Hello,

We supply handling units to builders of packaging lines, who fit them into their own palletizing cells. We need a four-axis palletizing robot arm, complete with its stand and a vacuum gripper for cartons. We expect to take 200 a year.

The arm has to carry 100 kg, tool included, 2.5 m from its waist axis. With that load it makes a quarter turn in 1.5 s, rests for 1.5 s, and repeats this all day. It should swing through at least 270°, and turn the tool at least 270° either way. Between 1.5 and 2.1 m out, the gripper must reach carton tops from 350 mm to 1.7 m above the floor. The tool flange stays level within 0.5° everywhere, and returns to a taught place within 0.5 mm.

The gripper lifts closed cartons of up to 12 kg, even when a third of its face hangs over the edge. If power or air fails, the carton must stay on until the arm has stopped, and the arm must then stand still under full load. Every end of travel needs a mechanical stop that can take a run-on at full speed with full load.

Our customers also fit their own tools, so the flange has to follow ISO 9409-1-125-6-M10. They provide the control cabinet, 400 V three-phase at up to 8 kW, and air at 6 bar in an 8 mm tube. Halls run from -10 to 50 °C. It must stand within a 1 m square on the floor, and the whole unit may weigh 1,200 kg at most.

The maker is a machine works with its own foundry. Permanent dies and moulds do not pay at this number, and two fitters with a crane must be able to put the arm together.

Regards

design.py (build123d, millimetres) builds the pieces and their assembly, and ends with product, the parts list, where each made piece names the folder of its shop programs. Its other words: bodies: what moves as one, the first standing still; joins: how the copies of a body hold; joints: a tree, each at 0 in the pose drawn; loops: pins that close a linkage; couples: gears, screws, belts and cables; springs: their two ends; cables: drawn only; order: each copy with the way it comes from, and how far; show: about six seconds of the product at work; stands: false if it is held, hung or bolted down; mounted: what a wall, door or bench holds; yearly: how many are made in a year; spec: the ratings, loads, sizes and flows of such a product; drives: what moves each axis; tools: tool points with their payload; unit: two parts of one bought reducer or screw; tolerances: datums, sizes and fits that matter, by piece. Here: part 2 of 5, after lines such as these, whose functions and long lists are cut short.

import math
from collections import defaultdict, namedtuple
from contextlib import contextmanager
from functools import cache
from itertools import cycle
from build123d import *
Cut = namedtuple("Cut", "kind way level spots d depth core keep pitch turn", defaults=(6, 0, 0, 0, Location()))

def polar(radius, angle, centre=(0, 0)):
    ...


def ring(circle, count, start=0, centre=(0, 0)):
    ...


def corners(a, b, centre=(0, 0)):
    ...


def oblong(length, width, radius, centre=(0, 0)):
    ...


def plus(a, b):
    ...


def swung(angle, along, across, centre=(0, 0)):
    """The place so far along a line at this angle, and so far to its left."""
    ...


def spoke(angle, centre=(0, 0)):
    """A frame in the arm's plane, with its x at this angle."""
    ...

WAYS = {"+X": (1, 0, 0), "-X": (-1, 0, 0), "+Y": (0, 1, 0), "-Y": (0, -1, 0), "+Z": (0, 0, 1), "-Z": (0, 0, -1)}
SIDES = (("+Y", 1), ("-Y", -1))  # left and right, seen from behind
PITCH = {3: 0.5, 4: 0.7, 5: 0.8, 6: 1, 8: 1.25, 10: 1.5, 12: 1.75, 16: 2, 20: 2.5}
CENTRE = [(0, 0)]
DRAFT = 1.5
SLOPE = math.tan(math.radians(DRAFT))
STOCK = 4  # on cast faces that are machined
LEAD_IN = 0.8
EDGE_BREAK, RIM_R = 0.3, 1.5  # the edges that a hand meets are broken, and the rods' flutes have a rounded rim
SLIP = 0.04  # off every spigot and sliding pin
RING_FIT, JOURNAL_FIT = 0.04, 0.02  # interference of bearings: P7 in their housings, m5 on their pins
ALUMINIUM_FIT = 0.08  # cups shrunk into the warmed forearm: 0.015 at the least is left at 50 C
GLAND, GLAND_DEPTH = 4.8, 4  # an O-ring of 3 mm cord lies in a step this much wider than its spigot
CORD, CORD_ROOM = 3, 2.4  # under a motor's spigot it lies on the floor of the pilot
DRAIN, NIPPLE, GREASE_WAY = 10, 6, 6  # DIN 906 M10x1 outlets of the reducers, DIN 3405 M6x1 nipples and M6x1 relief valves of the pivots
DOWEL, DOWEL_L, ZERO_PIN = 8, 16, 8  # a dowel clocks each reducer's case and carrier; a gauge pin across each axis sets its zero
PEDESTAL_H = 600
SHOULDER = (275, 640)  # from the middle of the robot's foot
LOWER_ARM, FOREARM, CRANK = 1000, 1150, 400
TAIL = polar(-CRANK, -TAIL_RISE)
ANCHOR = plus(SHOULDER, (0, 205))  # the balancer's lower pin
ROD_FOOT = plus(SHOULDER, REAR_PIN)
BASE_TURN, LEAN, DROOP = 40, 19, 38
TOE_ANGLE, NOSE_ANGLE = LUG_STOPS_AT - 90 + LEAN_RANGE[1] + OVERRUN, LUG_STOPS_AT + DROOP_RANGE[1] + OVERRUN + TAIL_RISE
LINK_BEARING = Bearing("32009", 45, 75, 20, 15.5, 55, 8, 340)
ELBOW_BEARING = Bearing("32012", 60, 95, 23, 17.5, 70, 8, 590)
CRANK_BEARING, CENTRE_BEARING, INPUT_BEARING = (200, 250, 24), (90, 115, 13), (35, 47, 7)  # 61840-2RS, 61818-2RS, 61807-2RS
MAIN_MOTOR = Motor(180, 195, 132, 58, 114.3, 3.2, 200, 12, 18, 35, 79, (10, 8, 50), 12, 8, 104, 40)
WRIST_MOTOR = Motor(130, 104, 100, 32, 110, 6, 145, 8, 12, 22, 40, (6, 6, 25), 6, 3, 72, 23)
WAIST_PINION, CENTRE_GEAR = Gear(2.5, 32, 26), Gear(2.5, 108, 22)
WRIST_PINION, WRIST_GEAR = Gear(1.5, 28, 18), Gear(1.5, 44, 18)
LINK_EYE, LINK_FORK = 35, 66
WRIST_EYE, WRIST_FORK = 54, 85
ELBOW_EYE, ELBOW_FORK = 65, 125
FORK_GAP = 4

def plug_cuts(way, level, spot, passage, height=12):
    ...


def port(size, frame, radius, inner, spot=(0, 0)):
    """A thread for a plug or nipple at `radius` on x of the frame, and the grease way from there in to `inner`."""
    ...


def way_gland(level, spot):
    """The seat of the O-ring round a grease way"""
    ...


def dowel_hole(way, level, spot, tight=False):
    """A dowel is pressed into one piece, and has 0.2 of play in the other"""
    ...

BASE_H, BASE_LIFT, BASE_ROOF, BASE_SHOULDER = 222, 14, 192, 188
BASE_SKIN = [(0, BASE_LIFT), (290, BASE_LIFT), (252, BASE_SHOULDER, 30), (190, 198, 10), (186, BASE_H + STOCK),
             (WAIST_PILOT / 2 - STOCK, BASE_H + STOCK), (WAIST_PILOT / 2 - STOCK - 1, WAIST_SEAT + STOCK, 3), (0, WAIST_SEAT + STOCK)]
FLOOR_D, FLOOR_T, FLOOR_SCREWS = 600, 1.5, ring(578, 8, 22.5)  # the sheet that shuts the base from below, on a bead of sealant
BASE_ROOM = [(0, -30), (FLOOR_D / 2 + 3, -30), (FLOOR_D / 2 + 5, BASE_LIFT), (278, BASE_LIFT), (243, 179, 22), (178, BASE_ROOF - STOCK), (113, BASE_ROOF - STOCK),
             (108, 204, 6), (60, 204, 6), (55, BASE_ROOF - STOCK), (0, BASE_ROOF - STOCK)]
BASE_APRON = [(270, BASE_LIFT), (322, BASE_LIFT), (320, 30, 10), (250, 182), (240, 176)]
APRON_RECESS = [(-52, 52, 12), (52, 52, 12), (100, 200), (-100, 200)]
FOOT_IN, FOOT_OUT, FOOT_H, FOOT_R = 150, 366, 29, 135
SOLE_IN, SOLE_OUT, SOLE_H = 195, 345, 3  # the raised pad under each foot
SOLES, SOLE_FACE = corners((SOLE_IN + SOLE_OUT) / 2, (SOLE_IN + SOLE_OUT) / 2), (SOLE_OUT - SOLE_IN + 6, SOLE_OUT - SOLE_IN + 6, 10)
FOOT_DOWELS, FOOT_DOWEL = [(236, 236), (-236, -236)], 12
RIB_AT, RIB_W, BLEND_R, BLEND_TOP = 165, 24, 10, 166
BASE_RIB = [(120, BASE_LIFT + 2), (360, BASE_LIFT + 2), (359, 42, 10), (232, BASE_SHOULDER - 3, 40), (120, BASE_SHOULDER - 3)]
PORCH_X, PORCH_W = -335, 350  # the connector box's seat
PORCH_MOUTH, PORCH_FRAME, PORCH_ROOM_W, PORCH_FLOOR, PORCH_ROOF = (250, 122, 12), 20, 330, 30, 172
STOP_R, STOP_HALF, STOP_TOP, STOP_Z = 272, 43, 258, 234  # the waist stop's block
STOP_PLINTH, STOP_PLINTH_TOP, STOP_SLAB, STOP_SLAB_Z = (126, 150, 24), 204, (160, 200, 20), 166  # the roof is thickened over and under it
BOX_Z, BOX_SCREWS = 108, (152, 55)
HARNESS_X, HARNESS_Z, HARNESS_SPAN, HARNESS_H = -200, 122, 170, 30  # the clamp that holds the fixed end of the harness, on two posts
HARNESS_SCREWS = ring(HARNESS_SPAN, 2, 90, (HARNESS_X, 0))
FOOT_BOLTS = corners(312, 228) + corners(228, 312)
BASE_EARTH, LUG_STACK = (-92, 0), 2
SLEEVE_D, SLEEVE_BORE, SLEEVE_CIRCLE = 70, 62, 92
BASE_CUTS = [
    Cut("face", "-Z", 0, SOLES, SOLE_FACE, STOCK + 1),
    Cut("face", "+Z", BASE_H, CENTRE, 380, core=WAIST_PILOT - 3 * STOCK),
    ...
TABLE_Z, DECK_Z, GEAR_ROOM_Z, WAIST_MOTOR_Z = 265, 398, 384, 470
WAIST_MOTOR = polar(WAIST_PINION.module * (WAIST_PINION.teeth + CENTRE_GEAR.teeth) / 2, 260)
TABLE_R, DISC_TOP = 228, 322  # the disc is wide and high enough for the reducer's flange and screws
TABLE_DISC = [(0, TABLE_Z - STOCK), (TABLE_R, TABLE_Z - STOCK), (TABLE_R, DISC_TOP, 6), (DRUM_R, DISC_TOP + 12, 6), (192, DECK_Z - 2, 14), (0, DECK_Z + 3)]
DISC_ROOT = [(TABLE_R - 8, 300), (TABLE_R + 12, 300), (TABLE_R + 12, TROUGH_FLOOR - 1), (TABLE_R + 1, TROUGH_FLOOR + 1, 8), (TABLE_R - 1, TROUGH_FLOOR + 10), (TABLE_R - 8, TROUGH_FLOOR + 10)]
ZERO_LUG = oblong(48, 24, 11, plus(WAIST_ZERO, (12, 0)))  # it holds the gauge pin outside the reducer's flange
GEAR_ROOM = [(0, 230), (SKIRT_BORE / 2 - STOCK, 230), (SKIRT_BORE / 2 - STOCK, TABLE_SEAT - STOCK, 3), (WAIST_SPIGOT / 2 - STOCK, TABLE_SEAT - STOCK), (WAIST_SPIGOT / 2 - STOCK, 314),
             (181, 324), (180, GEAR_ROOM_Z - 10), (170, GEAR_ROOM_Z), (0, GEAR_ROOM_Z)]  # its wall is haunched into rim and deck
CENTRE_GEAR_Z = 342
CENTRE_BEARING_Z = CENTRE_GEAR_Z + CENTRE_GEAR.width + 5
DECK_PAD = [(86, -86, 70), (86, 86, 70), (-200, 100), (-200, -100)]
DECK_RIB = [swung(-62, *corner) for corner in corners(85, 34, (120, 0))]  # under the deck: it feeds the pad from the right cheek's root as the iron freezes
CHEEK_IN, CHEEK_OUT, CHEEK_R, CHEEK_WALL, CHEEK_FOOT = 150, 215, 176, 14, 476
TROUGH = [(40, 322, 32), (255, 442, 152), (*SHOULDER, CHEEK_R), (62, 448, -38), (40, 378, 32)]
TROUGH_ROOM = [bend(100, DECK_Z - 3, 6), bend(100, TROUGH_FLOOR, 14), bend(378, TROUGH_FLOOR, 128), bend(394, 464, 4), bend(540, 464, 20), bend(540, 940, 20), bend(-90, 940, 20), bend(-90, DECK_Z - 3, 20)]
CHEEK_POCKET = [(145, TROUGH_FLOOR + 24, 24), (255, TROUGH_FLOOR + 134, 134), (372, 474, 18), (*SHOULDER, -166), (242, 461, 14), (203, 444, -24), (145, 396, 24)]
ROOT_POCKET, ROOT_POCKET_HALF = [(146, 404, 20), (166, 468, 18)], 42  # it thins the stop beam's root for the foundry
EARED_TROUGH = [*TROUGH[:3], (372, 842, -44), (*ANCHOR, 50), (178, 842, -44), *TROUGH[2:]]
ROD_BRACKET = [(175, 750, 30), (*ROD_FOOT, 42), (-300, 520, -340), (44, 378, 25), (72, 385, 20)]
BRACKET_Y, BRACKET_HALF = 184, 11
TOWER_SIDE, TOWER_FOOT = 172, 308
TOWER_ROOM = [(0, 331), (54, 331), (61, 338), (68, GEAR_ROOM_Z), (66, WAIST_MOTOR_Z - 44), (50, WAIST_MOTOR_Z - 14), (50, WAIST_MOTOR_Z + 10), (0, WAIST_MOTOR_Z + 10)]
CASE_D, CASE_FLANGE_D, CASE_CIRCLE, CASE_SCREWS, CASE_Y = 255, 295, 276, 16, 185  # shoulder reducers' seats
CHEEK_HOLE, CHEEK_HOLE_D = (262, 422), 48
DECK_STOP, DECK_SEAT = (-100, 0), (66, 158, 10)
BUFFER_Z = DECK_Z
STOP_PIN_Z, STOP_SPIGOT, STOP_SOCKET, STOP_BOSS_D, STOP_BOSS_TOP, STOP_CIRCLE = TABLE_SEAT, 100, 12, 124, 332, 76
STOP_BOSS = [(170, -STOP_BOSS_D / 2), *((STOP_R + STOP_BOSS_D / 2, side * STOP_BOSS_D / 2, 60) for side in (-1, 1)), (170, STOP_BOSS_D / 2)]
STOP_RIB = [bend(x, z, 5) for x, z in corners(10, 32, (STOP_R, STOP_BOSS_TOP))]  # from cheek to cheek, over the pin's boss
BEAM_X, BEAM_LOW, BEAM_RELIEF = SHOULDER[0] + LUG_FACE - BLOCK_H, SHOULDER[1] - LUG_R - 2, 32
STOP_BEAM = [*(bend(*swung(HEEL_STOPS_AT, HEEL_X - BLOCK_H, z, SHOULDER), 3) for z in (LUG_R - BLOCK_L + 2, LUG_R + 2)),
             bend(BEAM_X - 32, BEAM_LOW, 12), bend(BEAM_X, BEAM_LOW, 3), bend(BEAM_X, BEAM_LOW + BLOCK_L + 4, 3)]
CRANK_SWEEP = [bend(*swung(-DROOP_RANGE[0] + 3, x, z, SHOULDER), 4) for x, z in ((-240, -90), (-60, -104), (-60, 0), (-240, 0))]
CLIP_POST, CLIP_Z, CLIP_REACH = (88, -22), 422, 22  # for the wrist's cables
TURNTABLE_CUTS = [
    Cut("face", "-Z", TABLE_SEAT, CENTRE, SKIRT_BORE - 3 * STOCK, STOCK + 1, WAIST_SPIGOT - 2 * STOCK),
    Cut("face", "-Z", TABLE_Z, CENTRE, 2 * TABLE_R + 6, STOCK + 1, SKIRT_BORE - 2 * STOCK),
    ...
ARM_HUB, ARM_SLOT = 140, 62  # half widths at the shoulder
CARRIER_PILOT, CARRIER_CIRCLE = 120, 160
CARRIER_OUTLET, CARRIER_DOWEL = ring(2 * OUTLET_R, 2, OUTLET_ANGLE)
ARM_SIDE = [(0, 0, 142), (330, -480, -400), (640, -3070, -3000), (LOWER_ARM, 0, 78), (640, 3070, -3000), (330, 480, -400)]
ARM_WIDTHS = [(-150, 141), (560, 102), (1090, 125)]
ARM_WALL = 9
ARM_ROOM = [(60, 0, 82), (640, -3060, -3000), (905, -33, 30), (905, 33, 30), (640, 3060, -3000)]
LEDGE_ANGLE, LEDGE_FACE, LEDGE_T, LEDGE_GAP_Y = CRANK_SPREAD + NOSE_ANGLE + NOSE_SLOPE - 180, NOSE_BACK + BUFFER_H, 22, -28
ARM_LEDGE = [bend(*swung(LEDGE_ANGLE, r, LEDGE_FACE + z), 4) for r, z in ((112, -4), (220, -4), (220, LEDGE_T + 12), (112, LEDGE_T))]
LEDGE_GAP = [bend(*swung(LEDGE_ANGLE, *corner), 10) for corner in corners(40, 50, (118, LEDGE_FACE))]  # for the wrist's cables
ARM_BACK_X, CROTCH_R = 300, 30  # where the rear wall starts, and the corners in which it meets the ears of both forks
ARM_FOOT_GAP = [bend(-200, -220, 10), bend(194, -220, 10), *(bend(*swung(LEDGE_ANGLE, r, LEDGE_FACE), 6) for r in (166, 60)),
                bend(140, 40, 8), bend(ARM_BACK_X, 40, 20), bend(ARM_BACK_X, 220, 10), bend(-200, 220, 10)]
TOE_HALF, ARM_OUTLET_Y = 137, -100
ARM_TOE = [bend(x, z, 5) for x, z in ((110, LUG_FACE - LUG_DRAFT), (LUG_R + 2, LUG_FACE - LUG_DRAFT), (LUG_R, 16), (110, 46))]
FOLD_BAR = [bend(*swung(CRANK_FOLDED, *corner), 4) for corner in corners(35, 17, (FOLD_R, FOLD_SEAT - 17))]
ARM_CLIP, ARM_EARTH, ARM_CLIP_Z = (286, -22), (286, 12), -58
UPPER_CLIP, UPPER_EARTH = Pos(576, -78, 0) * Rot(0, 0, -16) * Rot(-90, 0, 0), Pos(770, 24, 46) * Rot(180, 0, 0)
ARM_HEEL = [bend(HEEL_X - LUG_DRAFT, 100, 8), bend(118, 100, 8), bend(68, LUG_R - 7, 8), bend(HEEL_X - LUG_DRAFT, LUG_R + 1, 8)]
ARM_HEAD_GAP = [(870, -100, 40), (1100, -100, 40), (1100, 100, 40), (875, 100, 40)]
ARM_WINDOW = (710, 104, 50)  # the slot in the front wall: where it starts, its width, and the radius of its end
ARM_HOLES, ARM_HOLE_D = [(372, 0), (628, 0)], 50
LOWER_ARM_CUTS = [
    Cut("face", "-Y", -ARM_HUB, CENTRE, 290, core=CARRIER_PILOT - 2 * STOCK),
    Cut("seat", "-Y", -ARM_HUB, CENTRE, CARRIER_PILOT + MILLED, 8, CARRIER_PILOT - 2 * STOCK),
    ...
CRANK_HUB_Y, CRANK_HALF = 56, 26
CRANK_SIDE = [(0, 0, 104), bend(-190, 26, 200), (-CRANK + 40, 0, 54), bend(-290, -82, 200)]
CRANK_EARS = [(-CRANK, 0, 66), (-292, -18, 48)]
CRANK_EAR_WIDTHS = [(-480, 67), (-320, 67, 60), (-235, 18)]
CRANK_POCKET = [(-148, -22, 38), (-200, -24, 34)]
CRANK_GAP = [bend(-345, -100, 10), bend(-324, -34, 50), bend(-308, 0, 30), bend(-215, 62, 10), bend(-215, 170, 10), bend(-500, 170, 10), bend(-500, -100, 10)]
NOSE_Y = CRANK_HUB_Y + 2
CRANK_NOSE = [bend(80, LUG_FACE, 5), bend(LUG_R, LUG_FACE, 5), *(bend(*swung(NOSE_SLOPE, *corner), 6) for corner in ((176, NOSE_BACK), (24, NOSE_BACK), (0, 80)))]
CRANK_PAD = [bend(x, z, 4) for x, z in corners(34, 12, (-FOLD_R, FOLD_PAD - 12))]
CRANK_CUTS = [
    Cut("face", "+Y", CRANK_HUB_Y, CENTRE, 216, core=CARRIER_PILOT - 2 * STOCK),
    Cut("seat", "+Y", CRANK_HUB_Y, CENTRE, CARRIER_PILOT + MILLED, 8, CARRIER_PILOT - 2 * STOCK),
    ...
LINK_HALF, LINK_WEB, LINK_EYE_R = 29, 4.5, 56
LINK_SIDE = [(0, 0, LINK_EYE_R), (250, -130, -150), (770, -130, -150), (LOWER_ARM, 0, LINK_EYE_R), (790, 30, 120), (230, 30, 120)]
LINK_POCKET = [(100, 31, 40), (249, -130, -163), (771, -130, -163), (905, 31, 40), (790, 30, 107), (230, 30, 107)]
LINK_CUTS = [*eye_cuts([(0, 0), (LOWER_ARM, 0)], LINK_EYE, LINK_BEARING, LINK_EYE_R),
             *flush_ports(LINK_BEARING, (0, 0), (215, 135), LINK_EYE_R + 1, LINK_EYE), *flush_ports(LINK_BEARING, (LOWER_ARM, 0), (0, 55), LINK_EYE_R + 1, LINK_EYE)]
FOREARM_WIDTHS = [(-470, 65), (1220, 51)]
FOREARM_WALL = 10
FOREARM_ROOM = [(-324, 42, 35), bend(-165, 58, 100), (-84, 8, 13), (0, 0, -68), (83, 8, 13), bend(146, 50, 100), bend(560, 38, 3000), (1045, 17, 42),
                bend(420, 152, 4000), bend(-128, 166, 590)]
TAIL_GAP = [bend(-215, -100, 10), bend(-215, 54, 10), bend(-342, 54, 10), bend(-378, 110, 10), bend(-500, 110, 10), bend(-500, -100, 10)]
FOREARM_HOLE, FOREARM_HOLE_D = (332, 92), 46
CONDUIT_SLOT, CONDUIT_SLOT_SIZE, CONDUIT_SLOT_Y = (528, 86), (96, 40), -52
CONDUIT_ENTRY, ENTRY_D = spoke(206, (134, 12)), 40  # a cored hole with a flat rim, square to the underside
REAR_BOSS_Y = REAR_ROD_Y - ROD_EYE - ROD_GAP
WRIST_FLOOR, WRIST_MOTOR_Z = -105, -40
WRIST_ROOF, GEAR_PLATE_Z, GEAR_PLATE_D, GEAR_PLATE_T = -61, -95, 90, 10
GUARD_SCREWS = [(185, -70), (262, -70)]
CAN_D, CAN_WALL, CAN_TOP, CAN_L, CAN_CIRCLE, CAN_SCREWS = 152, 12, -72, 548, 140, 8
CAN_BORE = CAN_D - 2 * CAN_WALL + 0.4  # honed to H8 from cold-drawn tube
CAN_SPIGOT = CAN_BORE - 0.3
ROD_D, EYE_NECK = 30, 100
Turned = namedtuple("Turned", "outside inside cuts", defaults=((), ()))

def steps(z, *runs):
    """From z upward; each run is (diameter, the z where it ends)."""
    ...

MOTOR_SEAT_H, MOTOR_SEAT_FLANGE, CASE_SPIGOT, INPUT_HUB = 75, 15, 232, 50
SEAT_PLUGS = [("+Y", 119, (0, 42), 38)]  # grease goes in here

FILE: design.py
MOTOR_SEAT = Turned([*steps(0, (CASE_FLANGE_D, MOTOR_SEAT_FLANGE)), (252, MOTOR_SEAT_FLANGE), (238, MOTOR_SEAT_H)],
                    steps(0, (CASE_SPIGOT + GLAND, GLAND_DEPTH), (CASE_SPIGOT, 34), (170, 50), (60, MOTOR_SEAT_H - 18.5),
                          (72, MOTOR_SEAT_H - MAIN_MOTOR.spigot_h - CORD_ROOM), (MAIN_MOTOR.spigot, MOTOR_SEAT_H)),
                    [Cut("hole", "-Z", 0, ring(CASE_CIRCLE, CASE_SCREWS, 11.25), 11, MOTOR_SEAT_FLANGE), Cut("tap", "+Z", MOTOR_SEAT_H, ring(MAIN_MOTOR.circle, 4, 45), 12, 26),
                     *(cut for plug in SEAT_PLUGS for cut in plug_cuts(*plug))])
CRANK_BEARING_Y, SLEEVE_SCREW_Y = ARM_HUB - 34, CRANK_HUB_Y + 36
CRANK_SLEEVE = Turned(steps(CRANK_HUB_Y - 6, (CARRIER_PILOT - SLIP, CRANK_HUB_Y), (198, CRANK_BEARING_Y - 2), (CRANK_BEARING[0] + JOURNAL_FIT, CRANK_BEARING_Y + CRANK_BEARING[2]), (212, ARM_HUB)),
                      steps(CRANK_HUB_Y - 6, (108, ARM_HUB - 8), (CARRIER_PILOT, ARM_HUB)),
                      [Cut("tap", "+Z", ARM_HUB, ring(CARRIER_CIRCLE, 8), 16, 28), Cut("bore", "+Z", ARM_HUB, ring(CARRIER_CIRCLE, 8, 22.5), 26, ARM_HUB - SLEEVE_SCREW_Y),
                       Cut("hole", "+Z", SLEEVE_SCREW_Y, ring(CARRIER_CIRCLE, 8, 22.5), 17.5, 36), Cut("hole", "+Z", ARM_HUB, [CARRIER_OUTLET], 8, ARM_HUB - CRANK_HUB_Y),
                       dowel_hole("+Z", ARM_HUB, CARRIER_DOWEL), dowel_hole("-Z", CRANK_HUB_Y, CARRIER_DOWEL, True)])
SLEEVE_TOP = DECK_Z - BASE_H + 8
CABLE_SLEEVE = Turned(steps(-20, (SLEEVE_D - SLIP, 0), (106, 5), (SLEEVE_D - SLIP, SLEEVE_TOP)), steps(-20, (SLEEVE_BORE, SLEEVE_TOP)),
                      [Cut("hole", "-Z", 0, ring(SLEEVE_CIRCLE, 4, 45), 6.6, 5)])
# The waist's peak torque leaves the pin straight. In a crash it folds at 95 kN, rising to 135, and takes the 3.8 kJ of the loaded arm at full speed in 41 degrees.
# Its flange sits 12 deep, and 21 are free under its tip: with its four screws out it drops and comes away to the front, bent or straight.
STOP_PIN = Turned([*steps(-STOP_SOCKET, (STOP_SPIGOT - SLIP, 8)), (54, 8), (45, 11), *steps(15, (42, 82))], (), [Cut("tap", "-Z", -STOP_SOCKET, ring(STOP_CIRCLE, 4, 45), 12, 24)])

TOOL_CIRCLE, TOOL_PILOT, TOOL_FLANGE_D, TOOL_FLANGE_T, OUTPUT_CIRCLE, OUTPUT_PILOT = 125, 80, 160, 16, 98, 50  # ISO 9409-1-125-6-M10
TOOL_DOWEL = [(TOOL_CIRCLE / 2, 0)]
FLANGE_OUTLET_ANGLE = 165
OUTPUT_OUTLET, OUTPUT_DOWEL = ring(OUTPUT_CIRCLE, 2, FLANGE_OUTLET_ANGLE)
TOOL_FLANGE = Turned(steps(0, (TOOL_FLANGE_D, TOOL_FLANGE_T)), steps(0, (TOOL_PILOT, 8), (OUTPUT_PILOT, TOOL_FLANGE_T)),
                     [Cut("tap", "-Z", 0, ring(TOOL_CIRCLE, 6, 30), 10, TOOL_FLANGE_T + 3), Cut("ream", "-Z", 0, TOOL_DOWEL, 10, TOOL_FLANGE_T),
                      Cut("bore", "-Z", 0, ring(OUTPUT_CIRCLE, 6, 15), 14, 9), Cut("hole", "-Z", 9, ring(OUTPUT_CIRCLE, 6, 15), 9, TOOL_FLANGE_T - 9),
                      dowel_hole("+Z", TOOL_FLANGE_T, OUTPUT_DOWEL), Cut("dowel", "+X", TOOL_FLANGE_D / 2, [(0, TOOL_FLANGE_T / 2)], ZERO_PIN, 8),
                      way_gland(TOOL_FLANGE_T, OUTPUT_OUTLET), Cut("blind", "+Z", TOOL_FLANGE_T, [OUTPUT_OUTLET], GREASE_WAY - 1, TOOL_FLANGE_T / 2),
                      *port(DRAIN, Rot(0, 0, FLANGE_OUTLET_ANGLE), TOOL_FLANGE_D / 2, OUTPUT_CIRCLE / 2 - 3, (0, TOOL_FLANGE_T / 2))])

# gear blanks; the pinions from their motor's face
WAIST_BORE, CENTRE_GEAR_BORE, CENTRE_GEAR_CIRCLE, CENTRE_GEAR_WEB, CENTRE_GEAR_HUB = 76, 84, 112, 10, CENTRE_BEARING_Z - CENTRE_GEAR_Z
SHAFT_SHOULDER, WAIST_TEETH_Z, WRIST_TEETH_Z = -6, CENTRE_GEAR_Z - 2 - WAIST_MOTOR_Z, -WRIST_MOTOR.shaft_l - 1
WRIST_GEAR_HUB, WRIST_WASHER_D = 13, 28
WRIST_GEAR_SHOULDERS = [z - WRIST_MOTOR_Z - WRIST_TEETH_Z for z in (GEAR_PLATE_Z + GEAR_PLATE_T, WRIST_ROOF)]
CENTRE_JOURNAL, INPUT_JOURNAL = CENTRE_BEARING[0] + JOURNAL_FIT, INPUT_BEARING[0] + JOURNAL_FIT / 2


def tip_d(gear):
    return gear.module * (gear.teeth + 2)


CENTRE_GEAR_BLANK = Turned(steps(0, (tip_d(CENTRE_GEAR), CENTRE_GEAR.width), (CENTRE_BEARING[0] + 6, CENTRE_GEAR_HUB), (CENTRE_JOURNAL, CENTRE_GEAR_HUB + CENTRE_BEARING[2] - 1)),
                           steps(0, (CENTRE_GEAR_BORE, CENTRE_GEAR_WEB), (WAIST_BORE, CENTRE_GEAR_HUB + CENTRE_BEARING[2] - 1)),
                           [Cut("bore", "+Z", CENTRE_GEAR.width, ring(CENTRE_GEAR_CIRCLE, 8), 11, CENTRE_GEAR.width - CENTRE_GEAR_WEB),
                            Cut("hole", "-Z", 0, ring(CENTRE_GEAR_CIRCLE, 8), 6.6, CENTRE_GEAR_WEB), Cut("hole", "-Z", 0, ring(190, 8, 22.5), 25, CENTRE_GEAR.width)])
WAIST_PINION_BLANK = Turned(steps(WAIST_TEETH_Z, (tip_d(WAIST_PINION), WAIST_TEETH_Z + WAIST_PINION.width), (60, SHAFT_SHOULDER)),
                            steps(WAIST_TEETH_Z, (44, -MAIN_MOTOR.shaft_l - 1), (MAIN_MOTOR.shaft, SHAFT_SHOULDER)))
WRIST_PINION_BLANK = Turned(steps(WRIST_TEETH_Z, (tip_d(WRIST_PINION), WRIST_TEETH_Z + WRIST_PINION.width), (36, SHAFT_SHOULDER)), steps(WRIST_TEETH_Z, (WRIST_MOTOR.shaft, SHAFT_SHOULDER)))
WRIST_GEAR_TOP = WRIST_GEAR_SHOULDERS[1] + INPUT_BEARING[2]
WRIST_GEAR_BLANK = Turned(steps(-WRIST_GEAR_HUB, (INPUT_JOURNAL, WRIST_GEAR_SHOULDERS[0]), (38, 0), (tip_d(WRIST_GEAR), WRIST_GEAR.width), (38, WRIST_GEAR_SHOULDERS[1]), (INPUT_JOURNAL, WRIST_GEAR_TOP)),
                          steps(-WRIST_GEAR_HUB, (WRIST_MOTOR.shaft, WRIST_GEAR.width), (WRIST_WASHER_D + 0.6, WRIST_GEAR_TOP)))
GEAR_PLATE = Turned(steps(0, (GEAR_PLATE_D + ALUMINIUM_FIT, GEAR_PLATE_T)), steps(0, (INPUT_BEARING[1] - 4, GEAR_PLATE_T - INPUT_BEARING[2]), (INPUT_BEARING[1], GEAR_PLATE_T)),
                    [Cut("hole", "-Z", 0, ring(67, 4, 45), 9, GEAR_PLATE_T)])

# the balancer's inside
ROD_L, BUSH_D, SPRING_GUIDE, END_CAP_T, END_CAP_SPIGOT, PISTON_T = 580, 38, 66, 14, 6, 18
END_CAP = Turned(steps(-END_CAP_T, (CAN_D, 0), (CAN_SPIGOT, END_CAP_SPIGOT), (SPRING_GUIDE, 40)), steps(-END_CAP_T, (BUSH_D, 40)),
                 [Cut("hole", "-Z", -END_CAP_T, ring(CAN_CIRCLE, CAN_SCREWS, 22.5), 6.6, END_CAP_T), Cut("hole", "-Z", -END_CAP_T, [(44, 0)], 3.4, END_CAP_T + END_CAP_SPIGOT)])
GUIDE_BUSH = Turned(steps(-5, (50, 0), (BUSH_D + 0.04, 45)), steps(-5, (ROD_D + 0.1, 45)))
BAND_Z, BAND_W, BAND_T = 2, 10.2, 1.5  # the piston runs on a guide band, 0.5 clear of the bore
GUIDE_TOP, GUIDE_L, GUIDE_WALL, GUIDE_SCREWS = -24, 215, 17, ring(49, 2)  # the plastic mandrel under the piston keeps the inner spring from buckling
PISTON = Turned(steps(GUIDE_TOP, (SPRING_GUIDE, -4), (CAN_BORE - 1, BAND_Z), (CAN_BORE - 2 * BAND_T, BAND_Z + BAND_W), (CAN_BORE - 1.2, PISTON_T)),
                steps(GUIDE_TOP, (ROD_D + 0.05, 0), (17.5, PISTON_T)), [Cut("hole", "+Z", PISTON_T, GUIDE_SCREWS, 5.5, PISTON_T - GUIDE_TOP), Cut("hole", "+Z", PISTON_T, ring(91, 2, 90), 5.5, PISTON_T + 4)])
Spring = namedtuple("Spring", "wire outer coils free")
# Shot-peened and preset 54SiCr6, 38 N/mm together: 1.8 kN m at full lean. The outer one goes from 100 to 610 MPa and the inner one from 110 to 560;
# a pick from 10 to 55 degrees of lean works them through 270 and 240.
OUTER_SPRING, INNER_SPRING = Spring(15, 124, 14.5, 532), Spring(10, 88, 21, 540)
ELBOW = polar(LOWER_ARM, 90 - LEAN, SHOULDER)
BALANCER_L = math.dist(ELBOW, ANCHOR)
SPRING_FOOT = CAN_TOP - CAN_L + END_CAP_SPIGOT
SPRING_L = EYE_NECK + ROD_L - 4 - BALANCER_L - SPRING_FOOT
CAN_CUTS = [Cut("tap", way, level, ring(CAN_CIRCLE, CAN_SCREWS, 22.5), 6, 15) for way, level in (("-Z", 0), ("+Z", CAN_L))]

# ---------------------------------------------------------------- gripper; z from the tool face
SPACER_L, SPACER_FLANGE, SPACER_CIRCLE = 108, 16, 76
TOOL_SPACER = Turned(steps(-SPACER_L, (96, 14 - SPACER_L), (56, -SPACER_FLANGE), (170, 0), (TOOL_PILOT - SLIP, 5)), steps(-SPACER_L, (40, 5)),
                     [Cut("hole", "+Z", 0, ring(TOOL_CIRCLE, 6, 30), 11, SPACER_FLANGE), Cut("blind", "+Z", 0, TOOL_DOWEL, 10.2, 10),
                      Cut("tap", "-Z", -SPACER_L, ring(SPACER_CIRCLE, 4, 45), 8, 17)])
GRIPPER_PLATE_T, POST_D, POST_L, POSTS = 8, 12, 86, corners(80, 56)
PAD_L, PAD_W, VACUUM_BOX_H, VACUUM_ROOM_H, SUCTION_T, FOAM_T = 224, 144, 32, 14, 12, 20
VACUUM_ROOM, GASKET_SEAT, GASKET_DEPTH, POST_FLOOR, EJECTOR_SPIGOT = (180, 80, 10), (194, 94, 10), 1.6, 20, 14
PAD_SCREWS, PAD_HEAD_DEPTH = corners(103, 56), 4  # they end in blind threads, so that no air gets past them into the corner cells
CELLS, CELL, CELL_WALL = [(i, j) for i in range(-2, 3) for j in (-1, 0, 1)], (35.5, 39, 4), 8.2
SUCTION_HOLES = [(39 * i, 32 * j) for i, j in CELLS]
EJECTOR_SCREWS = [(-38, 0), (38, 0)]
VALVE_THREAD, VALVE_L, VALVE_H = 5, 5, 10  # a check valve over each cell shuts it unless the pack covers it
PLATE_GROMMET, PLATE_GROMMET_D = (68, 0), 28
VACUUM_BOX_CUTS = [Cut("face", "-Z", VACUUM_ROOM_H, CENTRE, VACUUM_ROOM, VACUUM_ROOM_H), Cut("face", "-Z", GASKET_DEPTH, CENTRE, GASKET_SEAT, GASKET_DEPTH),
                   Cut("bore", "-Z", 0, POSTS, 11, POST_FLOOR), Cut("hole", "+Z", VACUUM_BOX_H, POSTS, 6.6, VACUUM_BOX_H - POST_FLOOR),
                   Cut("bore", "+Z", VACUUM_BOX_H, CENTRE, EJECTOR_SPIGOT + GLAND, GLAND_DEPTH), Cut("hole", "+Z", VACUUM_BOX_H, CENTRE, EJECTOR_SPIGOT, VACUUM_BOX_H - VACUUM_ROOM_H),
                   Cut("bore", "+Z", VACUUM_BOX_H, PAD_SCREWS, 10, PAD_HEAD_DEPTH), Cut("hole", "+Z", VACUUM_BOX_H, PAD_SCREWS, 5.5, VACUUM_BOX_H),
                   Cut("tap", "+Z", VACUUM_BOX_H, EJECTOR_SCREWS, 5, 10)]

# ---------------------------------------------------------------- sheet and plate
# A panel has an outline, holes (x, y, diameter, or an outline) and flaps. A flap hangs on the edge from `start` to `end`, to its left.
Panel = namedtuple("Panel", "outline holes flaps", defaults=((), ()))
Flap = namedtuple("Flap", "start end angle panel")
Sheet = namedtuple("Sheet", "thickness radius panel cuts", defaults=((),))


def punched(spots, d):
    return [(*spot, d) for spot in spots]


def tongue(width, length, radius=0):
    return [(0, 0), (width, 0), *([(width, length, radius), (0, length, radius)] if radius else [(width, length), (0, length)])]


def winged(width, length, before, after):
    """A flap that widens past its bend, to shut the corners of a box."""
    return [(0, 0), (width, 0), *([(width, 1), (width + after, 1)] if after else []), (width + after, length), (-before, length), *([(-before, 1), (0, 1)] if before else [])]


HOOD_TOP, HOOD_MID, HOOD_HALF, HOOD_T, HOOD_R = 145, 101, 91, 1.5, 6
HOOD_SCREW_Y, HOOD_SCREW_Z, FAN_SIZE, FAN_T, FAN_PITCH = 52, (46, 156), 92, 25, 82.5
HOOD_X, HOOD_DROP = MAIN_MOTOR.frame / 2 - HOOD_R, HOOD_TOP - HOOD_T - HOOD_R - HOOD_SCREW_Y
HOOD_SIDES = [Panel(winged(2 * HOOD_HALF - 4, HOOD_DROP + 9, *wings), punched([(z - HOOD_MID + HOOD_HALF - 2, HOOD_DROP) for z in HOOD_SCREW_Z], 6))
              for wings in ((HOOD_R + 1.5, 0), (0, HOOD_R + 1.5))]
FAN_SCREWS = corners(FAN_PITCH / 2, FAN_PITCH / 2)
GRILLE = [*punched(FAN_SCREWS, 4.5), *(oblong(length, 8, 3, (0, y)) for y, length in ((-30, 52), (-18, 72), (-6, 80), (6, 80), (18, 72), (30, 52)))]
FAN_GUARD = Sheet(HOOD_T, 0, Panel(oblong(FAN_SIZE + 4, FAN_SIZE + 4, 4), GRILLE))
MOTOR_HOOD = Sheet(HOOD_T, HOOD_R, Panel(
    corners(HOOD_X, HOOD_HALF), GRILLE,
    [Flap((2 - HOOD_X, HOOD_HALF), (HOOD_X - 2, HOOD_HALF), 90, Panel(winged(2 * HOOD_X - 4, 68, HOOD_R + 1.5, HOOD_R + 1.5))),
     Flap((HOOD_X, HOOD_HALF - 2), (HOOD_X, 2 - HOOD_HALF), 90, HOOD_SIDES[0]), Flap((-HOOD_X, 2 - HOOD_HALF), (-HOOD_X, HOOD_HALF - 2), 90, HOOD_SIDES[1])]))

BOX_X, BOX_Y, BOX_DEPTH, BOX_T, BOX_SEAL = 132, 72, 56, 2, 1.6
SOCKETS, SOCKET_SCREWS = [(-55, 33), (-55, -33)], (51.5, 16)  # heavy-duty connectors, size 16B

AIR_INLET, CELL_AT, CELL_THREAD, BOARD_AT, BOARD, BOARD_HOLES = (112, -54), (86, -30), 22, (68, 18), (106, 60, 1.6), corners(48, 25)
BOARD_INLET, BOARD_OUTLETS, BOARD_CELL = (0, 2), [(x, -23) for x in (-30, -10, 10, 30)], (26, 16)
BOX_EARTH = (62, -52)
# The end walls lap the edges of the long ones. These four seams and the reliefs at their ends are TIG welded shut, and dressed flat at the rim, before the powder coat.
BOX_RELIEF, BOX_SEAM = 0.5, 0.2
BOX_A, BOX_B, BOX_LAP, BOX_WALL_H = BOX_X - BOX_RELIEF, BOX_Y - BOX_RELIEF, BOX_RELIEF + 2 * BOX_T, BOX_DEPTH - 4 * BOX_T
BOX_WALL = Panel(winged(2 * BOX_B, BOX_WALL_H, BOX_LAP, BOX_LAP), (), [Flap((-BOX_LAP, BOX_WALL_H), (2 * BOX_B + BOX_LAP, BOX_WALL_H), -90, Panel(
    tongue(2 * (BOX_B + BOX_LAP), 26, 5), punched([(BOX_B + BOX_LAP + side * BOX_SCREWS[1], BOX_SCREWS[0] - BOX_X - 3 * BOX_T) for side in (1, -1)], 6)))])
BOX_LID = Panel(winged(2 * BOX_A, BOX_DEPTH - 2 * BOX_T, *[BOX_LAP - BOX_T - BOX_SEAM] * 2))
CONNECTOR_BOX = Sheet(BOX_T, BOX_T, Panel(
    corners(BOX_X, BOX_Y), [*(oblong(84, 35, 3, at) for at in SOCKETS), *punched([s for at in SOCKETS for s in corners(*SOCKET_SCREWS, at)], 5.5),
                            (*AIR_INLET, 16.5), (*CELL_AT, CELL_THREAD + 0.5), (*BOX_EARTH, 6.6), *punched([plus(BOARD_AT, hole) for hole in BOARD_HOLES], 4.2)],
    [Flap((-BOX_A, BOX_Y), (BOX_A, BOX_Y), 90, BOX_LID), Flap((BOX_A, -BOX_Y), (-BOX_A, -BOX_Y), 90, BOX_LID),
     Flap((BOX_X, BOX_B), (BOX_X, -BOX_B), 90, BOX_WALL), Flap((-BOX_X, -BOX_B), (-BOX_X, BOX_B), 90, BOX_WALL)]))

BOX_GASKET = Sheet(2, 0, Panel(oblong(334, 155, 4), [oblong(*PORCH_MOUTH), *punched(corners(*BOX_SCREWS), 6)]))
BASE_FLOOR = Sheet(FLOOR_T, 0, Panel([(*corner, 40) for corner in ring(FLOOR_D, 16)], punched(FLOOR_SCREWS, 6)))
RATING_PLATE = Sheet(1, 0, Panel(oblong(96, 72, 4)))

BRACKET_T, HOSE_ARM, HOSE_EYE, TOOL_EYE, GUARD_CLIP = 6, (315, 485, 112), (150, 26), (122, 26), (56, -70)
CABLE_GUARD = Sheet(BRACKET_T, BRACKET_T, Panel([(-42, -48, 30), (95, -100, 60), (290, -100, 8), (290, -44, 8), (95, -30, 40), (35, 46, 30), (-42, 46, 38)],
                                                [*punched(GUARD_SCREWS, 9), (*GUARD_CLIP, 6.6)]))
HOSE_BRACKET = Sheet(BRACKET_T, BRACKET_T, Panel(
    [(170, -100, 6), (325, -100, 30), (385, -20, 20), (385, 86, 8), (HOSE_ARM[1], 86, 4), HOSE_ARM[1:], HOSE_ARM[::2], (HOSE_ARM[0], -15, 10), (292, -40, 10), (170, -40, 6)],
    punched(GUARD_SCREWS, 9), [Flap(HOSE_ARM[::2], HOSE_ARM[1:], 90, Panel(tongue(HOSE_ARM[1] - HOSE_ARM[0], 44, 8), punched([HOSE_EYE, TOOL_EYE], 16.5)))]))
GRIPPER_PLATE = Sheet(GRIPPER_PLATE_T, 0, Panel(oblong(186, 136, 12), [*punched(POSTS, 6.6), *punched(ring(SPACER_CIRCLE, 4, 45), 9), (0, 0, 40), (*PLATE_GROMMET, PLATE_GROMMET_D)]))
SUCTION_PLATE = Sheet(SUCTION_T, 0, Panel(oblong(PAD_L + 4, PAD_W + 4, 4)), [Cut("tap", "+Z", SUCTION_T, PAD_SCREWS, 5, 7.5), Cut("tap", "+Z", SUCTION_T, SUCTION_HOLES, VALVE_THREAD, SUCTION_T + 2)])
VACUUM_GASKET = Sheet(2, 0, Panel(oblong(GASKET_SEAT[0] - 1, GASKET_SEAT[1] - 1, 10), [oblong(VACUUM_ROOM[0] + 2, VACUUM_ROOM[1] + 2, 8)]))
# With a third of the cells open, and shut by their valves, the other ten pull 1,030 N at -75 kPa. A 12 kg pack that is swung at 17 m/s2 needs 520, at a friction of 0.5.
FOAM_PAD = Sheet(FOAM_T, 0, Panel(oblong(PAD_L + 4, PAD_W + 4, 4), [oblong(*CELL, (i * (CELL[0] + CELL_WALL), j * (CELL[1] + CELL_WALL))) for i, j in CELLS]))

# ---------------------------------------------------------------- pedestal
PEDESTAL_W, PEDESTAL_TOP_T, TUBE, LEG_WALL, RAIL_WALL, TUBE_R, SHOE_T, LOW_RAIL_Z = 760, 20, 100, 4, 3, 8, 12, 80
PEDESTAL_SEAT = PEDESTAL_TOP_T - 1  # the four seats are milled level after welding
LEG_AT, LEG_L, RAIL_L = (PEDESTAL_W - TUBE) / 2, PEDESTAL_H - PEDESTAL_SEAT - SHOE_T, PEDESTAL_W - 2 * TUBE
PEDESTAL_HATCH = [(*swung(90 * k, RAIL_L / 2 - 4, y), 20) for k in range(4) for y in (-125, 125)]  # it bares the screws of the base's floor
PEDESTAL_TOP = Sheet(PEDESTAL_TOP_T, 0, Panel(oblong(PEDESTAL_W, PEDESTAL_W, TUBE_R), [PEDESTAL_HATCH]), [
    Cut("face", "+Z", PEDESTAL_SEAT, SOLES, SOLE_FACE, PEDESTAL_TOP_T - PEDESTAL_SEAT),
    Cut("tap", "+Z", PEDESTAL_SEAT, FOOT_BOLTS, 20, PEDESTAL_TOP_T + 5), Cut("ream", "+Z", PEDESTAL_SEAT, FOOT_DOWELS, FOOT_DOWEL, PEDESTAL_TOP_T)])
PEDESTAL_SHOE = Sheet(SHOE_T, 0, Panel(oblong(180, 180, 12, (25, 25)), punched([(82, -25), (-25, 82), (82, 82)], 22)))  # for M20 floor anchors
TUBE_VENT = [Cut("hole", "-X", -TUBE / 2, [(0, 250)], 6.6, LEG_WALL + 1)]


# ================================================================ features that many pieces share
def point(way, level, spot):
    """The place of a spot on the face at `level` that looks along `way`."""
    place = list(spot)
    place.insert("XYZ".index(way[1]), level)
    return tuple(place)


def facing(way, level, spot=(0, 0)):
    """A frame on that face, with its z looking out."""
    return Plane(point(way, level, spot), x_dir=(0, 1, 0) if way[1] == "X" else (1, 0, 0), z_dir=WAYS[way]).location


def rounded(points):
    """A polygon; a third number rounds that corner."""
    with BuildSketch(mode=Mode.PRIVATE) as sketch:
        with BuildLine():
            Polyline(*[p[:2] for p in points], close=True)
        make_face()
        for x, y, radius in (p for p in points if len(p) > 2):
            fillet(sketch.vertices().sort_by_distance((x, y, 0))[0], radius)
    return sketch.sketch.face()


def belt(circles):
    """The outline that runs round the circles and bends, in straight lines and arcs."""
    runs = []
    for (x0, y0, r0, *_), (x1, y1, r1, *_) in zip(circles, circles[1:] + circles[:1]):
        normal = math.degrees(math.atan2(y1 - y0, x1 - x0) - math.acos((r0 - r1) / math.hypot(x1 - x0, y1 - y0)))
        runs.append((Vector(polar(r0, normal, (x0, y0))), Vector(polar(r1, normal, (x1, y1)))))
    with BuildSketch(mode=Mode.PRIVATE) as sketch:
        with BuildLine():
            for (start, end), (onward, _) in zip(runs, runs[1:] + runs[:1]):
                Line(start, end)
                if end != onward:
                    TangentArc(end, onward, tangent=end - start)
        make_face()
        for x, y, _, radius in (c for c in circles if len(c) > 3):
            fillet(sketch.vertices().sort_by_distance((x, y, 0))[0], radius)
    return sketch.sketch.face()


def spun(profile, at=Location()):
    """A solid of revolution from (radius, z) corners."""
    with BuildPart(mode=Mode.PRIVATE) as solid:
        revolve(Plane.XZ * rounded(profile), Axis.Z)
    return at * solid.part.solid()


def drafted(face, length, way, angle=DRAFT):
    """A face drawn out along `way`, narrowing by the draft."""
    solid = Solid.extrude(face, Vector(way) * length)
    walls = [f for f in solid.faces() if abs(f.normal_at().dot(Vector(way))) < 0.5]
    return solid.draft(walls, Plane(face.center(), z_dir=way), angle) if angle else solid


def web(circles, half, edge=0, y=0, widths=None, angle=DRAFT):
    """A cast body with this side outline, `half` to each side of the parting at y, with draft and rounded edges.
    widths: (x, half width) where it tapers; three of them lie on one arc."""
    outline = Plane.XZ * belt(circles)
    with BuildPart(mode=Mode.PRIVATE) as body:
        add(drafted(outline, half, (0, 1, 0), angle))
        if widths:
            with BuildSketch():
                with BuildLine():
                    ThreePointArc(*widths) if len(widths) == 3 else Line(*widths)
                    Polyline(widths[-1], (widths[-1][0], -1), (widths[0][0], -1), widths[0])
                make_face()
            extrude(amount=1000, both=True, mode=Mode.INTERSECT)
        if edge:
            fillet(max(body.faces(), key=lambda f: f.normal_at().Y).edges(), edge)
        mirror(about=Plane.XZ)
    return Pos(0, y, 0) * body.part.solid()


def recess(circles, floor, side, depth, edge=4):
    """The sand that forms a drafted pocket whose floor lies at y = floor."""
    with BuildPart(mode=Mode.PRIVATE) as sand:
        add(drafted(Plane.XZ.offset(-floor) * belt(circles), depth + 2, (0, side, 0), -8))
        fillet(sand.faces().sort_by(Axis.Y)[0 if side > 0 else -1].edges(), edge)
    return sand.part.solid()


def boss(spot, radius, y0, y1, parting=0, edge=3):
    """A round boss from y0 to y1, widest at the parting."""
    waist = [(radius, parting)] if y0 < parting < y1 else []
    ends = [(radius - SLOPE * abs(y - parting), y, *([edge] if edge else [])) for y in (y0, y1)]
    return spun([(0, y0), ends[0], *waist, ends[1], (0, y1)], facing("+Y", 0, spot))


def peg(spot, d, start, end, way="+Y"):
    """A plain round core."""
    return facing(way, start, spot) * Solid.make_cylinder(d / 2, abs(end - start))


def block(plan, z0, z1, edge=0, angle=DRAFT):
    """A cast body with this plan, drafted from z0 toward z1, where its edge is rounded."""
    with BuildPart(mode=Mode.PRIVATE) as body:
        add(drafted(Pos(0, 0, z0) * rounded(plan), abs(z1 - z0), (0, 0, 1 if z1 > z0 else -1), angle))
        if edge:
            fillet(body.faces().sort_by(Axis.Z)[-1 if z1 > z0 else 0].edges(), edge)
    return body.part.solid()


def lug(outline, right, left):
    """A stop lug on a hub, from y = -right to left."""
    return web(outline, right, 3).split(Plane.XZ, Keep.TOP).fuse(web(outline, left, 3).split(Plane.XZ, Keep.BOTTOM))


def blend(solids, radius, mode=Mode.ADD):
    """Joins them to the casting that is being built (or takes them from it), and rounds the edges where they meet."""
    add(solids, mode=mode)
    fillet(edges(Select.NEW), radius)


def edges_of_angle(part, angle):
    """The edges at which the skin turns by this angle, without those of holes."""
    normals = defaultdict(list)
    for face in part.faces():
        for edge in face.outer_wire().edges().filter_by(lambda e: e.length > EDGE_BREAK):
            normals[edge].append(face.normal_at(edge @ 0.5))
    return [edge for edge, (first, *other) in normals.items() if other and math.isclose(first.get_angle(*other), angle, abs_tol=0.1)]


def core_rims(part, *halves):
    """The edges where a fork's core, so far to each side of the parting, leaves the drafted skin. The fettler breaks them as he takes off the flash."""
    return [edge for edge in edges_of_angle(part, 90 + DRAFT) if round(abs(edge.center().Y), 3) in halves]


def tap_drill(cut):
    """Diameter and depth of the hole under a thread."""
    pitch = cut.pitch or PITCH[cut.d]
    return round(cut.d - pitch + 0.01, 1), cut.depth + 3 * pitch


def cutter(cut):
    """What one feature takes away, with its face on z = 0."""
    if isinstance(cut.d, tuple):
        return block(oblong(*cut.d), 0, cut.depth, angle=0)
    r, low = cut.d / 2, -cut.depth
    if cut.kind == "face":
        return spun([(cut.keep / 2, 0), (r, 0), (r, cut.depth), (cut.keep / 2, cut.depth)])
    if cut.kind == "tap":
        core, deep = tap_drill(cut)
        return spun([(0, 0), (r, 0), (r, low), (core / 2, low), (core / 2, -deep), (0, -deep)])
    mouth = {"seat": LEAD_IN, "sunk": (cut.core - cut.d) / 2}.get(cut.kind)
    return spun([(0, 0), *([(r + mouth, 0), (r, -mouth)] if mouth else [(r, 0)]), (r, low), (0, low - 0.3 * cut.d * (cut.kind in ("blind", "sunk")))])


def machine(cuts):
    """Takes the machined features off the part that is being built."""
    for kinds in (("face",), ("bore",), ("seat", "hole", "blind", "sunk", "ream", "dowel"), ("pilot", "tap")):
        tools = [cut.turn * facing(cut.way, cut.level, spot) * tool for cut in cuts if cut.kind in kinds for tool in [cutter(cut)] for spot in cut.spots]
        if tools:
            add(tools, mode=Mode.SUBTRACT)


# ================================================================ castings: each as poured, then as machined
# The roots that carry load are blended. The patternmaker runs R3 into the inside corners that are drawn sharp
@cache
def base_skin():
    foot = [(FOOT_IN, FOOT_IN, 10), (FOOT_OUT, FOOT_IN, 14), (FOOT_OUT, FOOT_OUT, FOOT_R), (FOOT_IN, FOOT_OUT, 14)]
    with BuildPart() as rib:
        add(block(oblong(2 * FOOT_OUT, RIB_W, 6), BASE_LIFT, BASE_SHOULDER))
        extrude(Plane.XZ * rounded(BASE_RIB), RIB_W, both=True, mode=Mode.INTERSECT)
        fillet([e for e in rib.edges() if e.center().X > BASE_RIB[0][0] + 1 and e.center().Z > BASE_RIB[0][1] + 1 and abs(e.center().Y) > 5], 6)
    with BuildPart() as apron:
        add(spun(BASE_APRON, Rot(0, 0, 180)))
        Box(FOOT_OUT, 2 * RIB_AT, 2 * BASE_H, align=(Align.MIN, Align.CENTER, Align.CENTER), mode=Mode.INTERSECT)
        blend(Solid.extrude(Plane.YZ * rounded(APRON_RECESS), Vector(FOOT_OUT, 0, 0)), 5, Mode.SUBTRACT)
    with BuildPart() as pocket:  # the hollow over a foot, between two ribs and the wall
        half = FOOT_OUT - RIB_AT - RIB_W / 2 + SLOPE * (FOOT_H - BASE_LIFT)
        add(block(corners(half, half, (FOOT_OUT, FOOT_OUT)), FOOT_H, BASE_H, angle=-DRAFT))
        add(spun([BASE_SKIN[0], BASE_SKIN[1], BASE_SKIN[2][:2], (0, BASE_SHOULDER)], Rot(0, 0, 180)), mode=Mode.SUBTRACT)
        split(bisect_by=Plane.XY.offset(BLEND_TOP), keep=Keep.BOTTOM)
        fillet([e for e in pocket.edges() if max(e.center().X, e.center().Y) < FOOT_OUT + 100 and e.center().Z < BLEND_TOP - 1], BLEND_R)
    with BuildPart() as blends:
        under = rounded([(x - BLEND_R, z) for x, z, *_ in BASE_RIB])
        extrude(Plane.XZ.offset(-RIB_AT) * under, FOOT_OUT, dir=(0, 1, 0))
        extrude(Plane.YZ.offset(RIB_AT) * under, FOOT_OUT, dir=(1, 0, 0), mode=Mode.INTERSECT)
        Cylinder(math.hypot(FOOT_OUT, RIB_AT + RIB_W), 2 * BLEND_TOP, mode=Mode.INTERSECT)
        add(pocket.part, mode=Mode.SUBTRACT)
    ribs = [Pos(0, side * RIB_AT, 0) * rib.part for _, side in SIDES]
    sole = [(SOLE_IN, SOLE_IN, 10), (SOLE_OUT, SOLE_IN, 14), (SOLE_OUT, SOLE_OUT, FOOT_R - 20), (SOLE_IN, SOLE_OUT, 14)]
    feet = [block(foot, BASE_LIFT, FOOT_H, 6), block(foot, BASE_LIFT, SOLE_H), block(sole, SOLE_H, -STOCK)]
    with BuildPart() as base:
        add(spun(BASE_SKIN, Rot(0, 0, 180)))
        with PolarLocations(0, 3, -90, 270):
            add(apron.part)
        with PolarLocations(0, 4):
            add([*feet, *ribs, blends.part])
        add(block(oblong(200, PORCH_W + 14, 16, (PORCH_X - STOCK + 96, 0)), BASE_LIFT, BASE_SHOULDER + 2, 8))
        add(block(oblong(*STOP_PLINTH, (25 - STOP_R, 0)), BASE_SHOULDER - 8, STOP_PLINTH_TOP, 6))
        blend(block(oblong(78, 2 * STOP_HALF + 2.6, 12, (13 - STOP_R, 0)), BASE_SHOULDER - 4, STOP_TOP, 6), 5)
    return base.part


def base_room():
    posts = [spun([(0, HARNESS_Z), (11, HARNESS_Z, 2), (15, BASE_ROOF), (0, BASE_ROOF)], Pos(*spot)) for spot in HARNESS_SCREWS]
    earth_rib = block(oblong(90, 34, 4, BASE_EARTH), BASE_H, BASE_ROOF - STOCK)
    porch = block(oblong(160, PORCH_ROOM_W, 16, (PORCH_X + PORCH_FRAME + 80, 0)), PORCH_FLOOR, PORCH_ROOF, 10)
    mouth = facing("+X", PORCH_X - 20, (0, BOX_Z)) * block(oblong(*PORCH_MOUTH), 0, 60, angle=0)
    mouth_print = block(oblong(56, PORCH_MOUTH[0] + 30, 6, (PORCH_X - STOCK - 28, 0)), BASE_LIFT, PORCH_ROOF + 4)
    slab = block(oblong(*STOP_SLAB, (20 - STOP_R, 0)), BASE_H, STOP_SLAB_Z, 4)
    return [spun(BASE_ROOM).fuse(porch).cut(*posts, earth_rib, slab), mouth, mouth_print, peg((0, 0), SLEEVE_D - 2 * STOCK, 100, BASE_H + 40, "+Z")]


def make_base():
    with BuildPart() as base:
        add(base_skin())
        add(base_room(), mode=Mode.SUBTRACT)
        machine(BASE_CUTS)
    return base.part


@cache
def gear_room():
    with BuildPart() as room:
        add(spun(GEAR_ROOM, Rot(0, 0, 180)))
        add([block(plan, GEAR_ROOM_Z + 1, CENTRE_BEARING_Z - 1, angle=45) for plan in (DECK_PAD, DECK_RIB)], mode=Mode.SUBTRACT)
        add(peg((0, 0), CENTRE_BEARING[1] - 2 * STOCK, CENTRE_GEAR_Z, CENTRE_BEARING_Z + CENTRE_BEARING[2] + 1, "+Z"))
        add(peg((0, 0), 76, CENTRE_GEAR_Z, DECK_Z + 20, "+Z"))
        add(spun(TOWER_ROOM, Pos(*WAIST_MOTOR)))
    return room.part


@cache
def turntable_casting():
    with BuildPart() as foot:  # the part of the disc that the trough stands on
        with BuildSketch(Plane.XY.offset(TABLE_Z + 2)) as plan:
            Circle(TABLE_R)
            split(bisect_by=Plane.YZ.offset(100))
            fillet(plan.vertices().group_by(Axis.X)[0], 10)
        extrude(amount=36)
    with BuildPart() as trough:
        add(web(TROUGH, CHEEK_OUT + STOCK, 18).split(Plane.XZ, Keep.BOTTOM))
        add(web(EARED_TROUGH, CHEEK_OUT + STOCK, 18).split(Plane.XZ, Keep.TOP))
        blend(foot.part, 8)
        add([web(TROUGH_ROOM, CHEEK_IN, 8, angle=0), web(CHEEK_POCKET, CHEEK_OUT - CHEEK_WALL, 12, angle=0)], mode=Mode.SUBTRACT)
        blend(web(STOP_BEAM, CHEEK_OUT - 10, angle=0).cut(web(CRANK_SWEEP, BEAM_RELIEF, 3, angle=0)), 8)
        add([web(ROOT_POCKET, ROOT_POCKET_HALF, 8, side * (CHEEK_IN + 7), angle=0) for _, side in SIDES], mode=Mode.SUBTRACT)
        blend(web(STOP_RIB, CHEEK_OUT - 10, angle=0), 4)
        blend(web(ROD_BRACKET, BRACKET_HALF, 8, BRACKET_Y), 5)
        blend(boss(ROD_FOOT, 40, CHEEK_IN, REAR_BOSS_Y + STOCK, BRACKET_Y, edge=0), 4)
    with BuildPart() as table:
        # the waist motor's tower, with its square seat
        add(block(oblong(TOWER_SIDE, TOWER_SIDE, 40, WAIST_MOTOR), WAIST_MOTOR_Z - 10, TOWER_FOOT, 16, 6))
        blend(block(oblong(184, 184, 18, WAIST_MOTOR), WAIST_MOTOR_Z + STOCK, WAIST_MOTOR_Z - 39, 3), 4)
        blend(spun(TABLE_DISC, Rot(0, 0, 180)), 5)
        blend(block(oblong(30, 64, 12, (CLIP_POST[0], -8)), GEAR_ROOM_Z + 2, CLIP_Z, 2), 4)
        add(block(oblong(DECK_SEAT[0] - 3, DECK_SEAT[1] - 3, 28, DECK_STOP), GEAR_ROOM_Z, BUFFER_Z + STOCK))
        add(trough.part)
        add(spun(DISC_ROOT, Rot(0, 0, 180)).split(Plane.YZ.offset(130)))
        add(block(ZERO_LUG, TABLE_Z + 2, TABLE_Z + 20, 3))
        add(block(STOP_BOSS, STOP_PIN_Z - STOCK - 1, STOP_BOSS_TOP, 6))
        add(gear_room(), mode=Mode.SUBTRACT)
        add([peg(SHOULDER, CASE_D - 2 * STOCK, -250, 250), peg(CHEEK_HOLE, CHEEK_HOLE_D, -250, 250)], mode=Mode.SUBTRACT)
        add([facing(way, side * (CASE_Y + STOCK), SHOULDER) * Solid.make_cone(CASE_FLANGE_D / 2 - STOCK, CASE_FLANGE_D / 2 - 3, 38) for way, side in SIDES], mode=Mode.SUBTRACT)
    return table.part


def cheek_burr(outline, side):
    """What the fettler takes off the inner edge of a cheek."""
    cheek = drafted(Plane.XZ * belt(outline), CHEEK_OUT, (0, side, 0)).split(Plane((0, side * CHEEK_IN, 0), z_dir=(0, side, 0))).solid()
    broken = cheek.chamfer(EDGE_BREAK, None, cheek.faces().sort_by(lambda face: abs(face.center().Y))[0].edges())
    return cheek.cut(broken).split(Plane.XY.offset(CHEEK_FOOT))


def make_turntable():
    with BuildPart() as table:
        add(turntable_casting())
        add([cheek_burr(TROUGH, 1), cheek_burr(EARED_TROUGH, -1)], mode=Mode.SUBTRACT)
        machine(TURNTABLE_CUTS)
    return table.part


@cache
def lower_arm_room():
    start, width, end_r = ARM_WINDOW
    bar, post = web(FOLD_BAR, ARM_HUB, angle=0), spun([(0, -26), (14, -26), (11, 0, 2), (0, 0)])
    posts = [at * post for at in (Pos(*ARM_CLIP, ARM_CLIP_Z), Pos(*ARM_EARTH, ARM_CLIP_Z), UPPER_CLIP, UPPER_EARTH)]
    ledge = web(ARM_LEDGE, ARM_HUB, angle=0).cut(web(LEDGE_GAP, 22, 8, LEDGE_GAP_Y - 22, angle=0))
    foot_gap = web(ARM_FOOT_GAP, ARM_HUB, angle=0) & block(oblong(2 * ARM_BACK_X, 2 * ARM_SLOT, CROTCH_R), -230, 230, angle=0)
    return [web(ARM_ROOM, ARM_HUB, 12, widths=[(x, half - ARM_WALL) for x, half in ARM_WIDTHS]).cut(peg((0, 0), 206, -180, 44 - ARM_HUB), bar, ledge, *posts),
            foot_gap.solid().cut(bar), web(ARM_HEAD_GAP, ELBOW_EYE + FORK_GAP, CROTCH_R),
            block(oblong(220, width, end_r, (start + 110, 0)), -40, -110, angle=0),
            peg((0, 0), CARRIER_PILOT - 2 * STOCK, -180, 0), peg((0, 0), 236, 40, 180),
            peg((LOWER_ARM, 0), ELBOW_BEARING.collar - 2 * STOCK, -160, 160), *(peg(spot, ARM_HOLE_D, -140, 140) for spot in ARM_HOLES)]


@cache
def lower_arm_skin():
    with BuildPart() as skin:
        add(web(ARM_SIDE, ARM_HUB + 5, 20, widths=ARM_WIDTHS))
        add([web(ARM_HEEL, TOE_HALF, 3), spoke(TOE_ANGLE) * web(ARM_TOE, TOE_HALF, 1)])
        add(boss((0, 0), 139, -ARM_HUB - STOCK, ARM_HUB + STOCK - 2))
        add(boss((LOWER_ARM, 0), 75, -ELBOW_FORK - STOCK, ELBOW_FORK + STOCK))
    return skin.part

def make_lower_arm():
    with BuildPart() as arm:
        for side in (Keep.TOP, Keep.BOTTOM):  # the rims are broken from each side up to the parting
            with BuildPart() as half:
                add(lower_arm_skin())
                add(lower_arm_room(), mode=Mode.SUBTRACT)
                split(bisect_by=Plane.XZ, keep=side)
                chamfer([edge for edge in core_rims(half.part, ARM_SLOT, ELBOW_EYE + FORK_GAP) if edge.center().Z > -ARM_SIDE[0][2]], EDGE_BREAK)  # the toes are drawn sharp
        machine(LOWER_ARM_CUTS)
    return arm.part


def crank_room():
    return [web(CRANK_GAP, LINK_EYE + FORK_GAP), peg((-CRANK, 0), LINK_BEARING.collar - 2 * STOCK, -100, 100),
            peg((0, 0), CARRIER_PILOT - 2 * STOCK, -60, 90)]


@cache
def crank_skin():
    with BuildPart() as skin:
        add(web(CRANK_EARS, LINK_FORK - 1, 8))
        plan = CRANK_EAR_WIDTHS + [(x, -half, *radius) for x, half, *radius in reversed(CRANK_EAR_WIDTHS)]
        extrude(rounded(plan), 100, both=True, mode=Mode.INTERSECT)
        add(web(CRANK_SIDE, CRANK_HALF, 8))
        add([recess(CRANK_POCKET, side * 8, side, CRANK_HALF - 8) for _, side in SIDES], mode=Mode.SUBTRACT)
        add(boss((0, 0), 101, -10, CRANK_HUB_Y + STOCK))
        add([spoke(NOSE_ANGLE) * lug(CRANK_NOSE, CRANK_HALF - 1, NOSE_Y), web(CRANK_PAD, CRANK_HALF - 1, 2)])
        add(boss((-CRANK, 0), 48, -LINK_FORK - STOCK, LINK_FORK + STOCK))
    return skin.part


def make_crank():
    with BuildPart() as crank:
        add(crank_skin())
        add(crank_room(), mode=Mode.SUBTRACT)
        chamfer(core_rims(crank.part, LINK_EYE + FORK_GAP), EDGE_BREAK)
        machine(CRANK_CUTS)
    return crank.part


def eye_room(spots, half, bearing, y=0):
    return [peg(spot, bearing.od - 7 - 2 * STOCK, y - half - 30, y + half + 30) for spot in spots]


@cache
def drive_link_skin():
    with BuildPart() as skin:
        add(web(LINK_SIDE, LINK_HALF, 5))
        add([recess(LINK_POCKET, side * LINK_WEB, side, LINK_HALF - LINK_WEB, 6) for _, side in SIDES], mode=Mode.SUBTRACT)
        add([boss((x, 0), LINK_EYE_R + 1, -LINK_EYE - STOCK, LINK_EYE + STOCK) for x in (0, LOWER_ARM)])
    return skin.part


def drive_link_room():
    return eye_room([(0, 0), (LOWER_ARM, 0)], LINK_EYE, LINK_BEARING)


def make_drive_link():
    with BuildPart() as link:
        add(drive_link_skin())
        add(drive_link_room(), mode=Mode.SUBTRACT)
        machine(LINK_CUTS)
    return link.part


@cache
def forearm_room():
    length, width = CONDUIT_SLOT_SIZE
    return [web(FOREARM_ROOM, ELBOW_EYE, 8, widths=[(x, half - FOREARM_WALL) for x, half in FOREARM_WIDTHS]),
            web(TAIL_GAP, LINK_EYE + FORK_GAP), peg(TAIL, LINK_BEARING.collar - 2 * STOCK, -100, 100),
            peg(FOREARM_HOLE, FOREARM_HOLE_D, -95, 95), web([(*plus(CONDUIT_SLOT, (side * (length - width) / 2, 0)), width / 2) for _, side in SIDES], 45, 0, CONDUIT_SLOT_Y, angle=0),
            spun([(d / 2, z) for d, z in [(0, -45), *steps(-45, (ENTRY_D, 0), (ENTRY_D + 14, 30)), (0, 30)]], CONDUIT_ENTRY),
            *eye_room(CENTRE, ELBOW_EYE, ELBOW_BEARING), *eye_room([(FOREARM, 0)], WRIST_EYE, LINK_BEARING)]
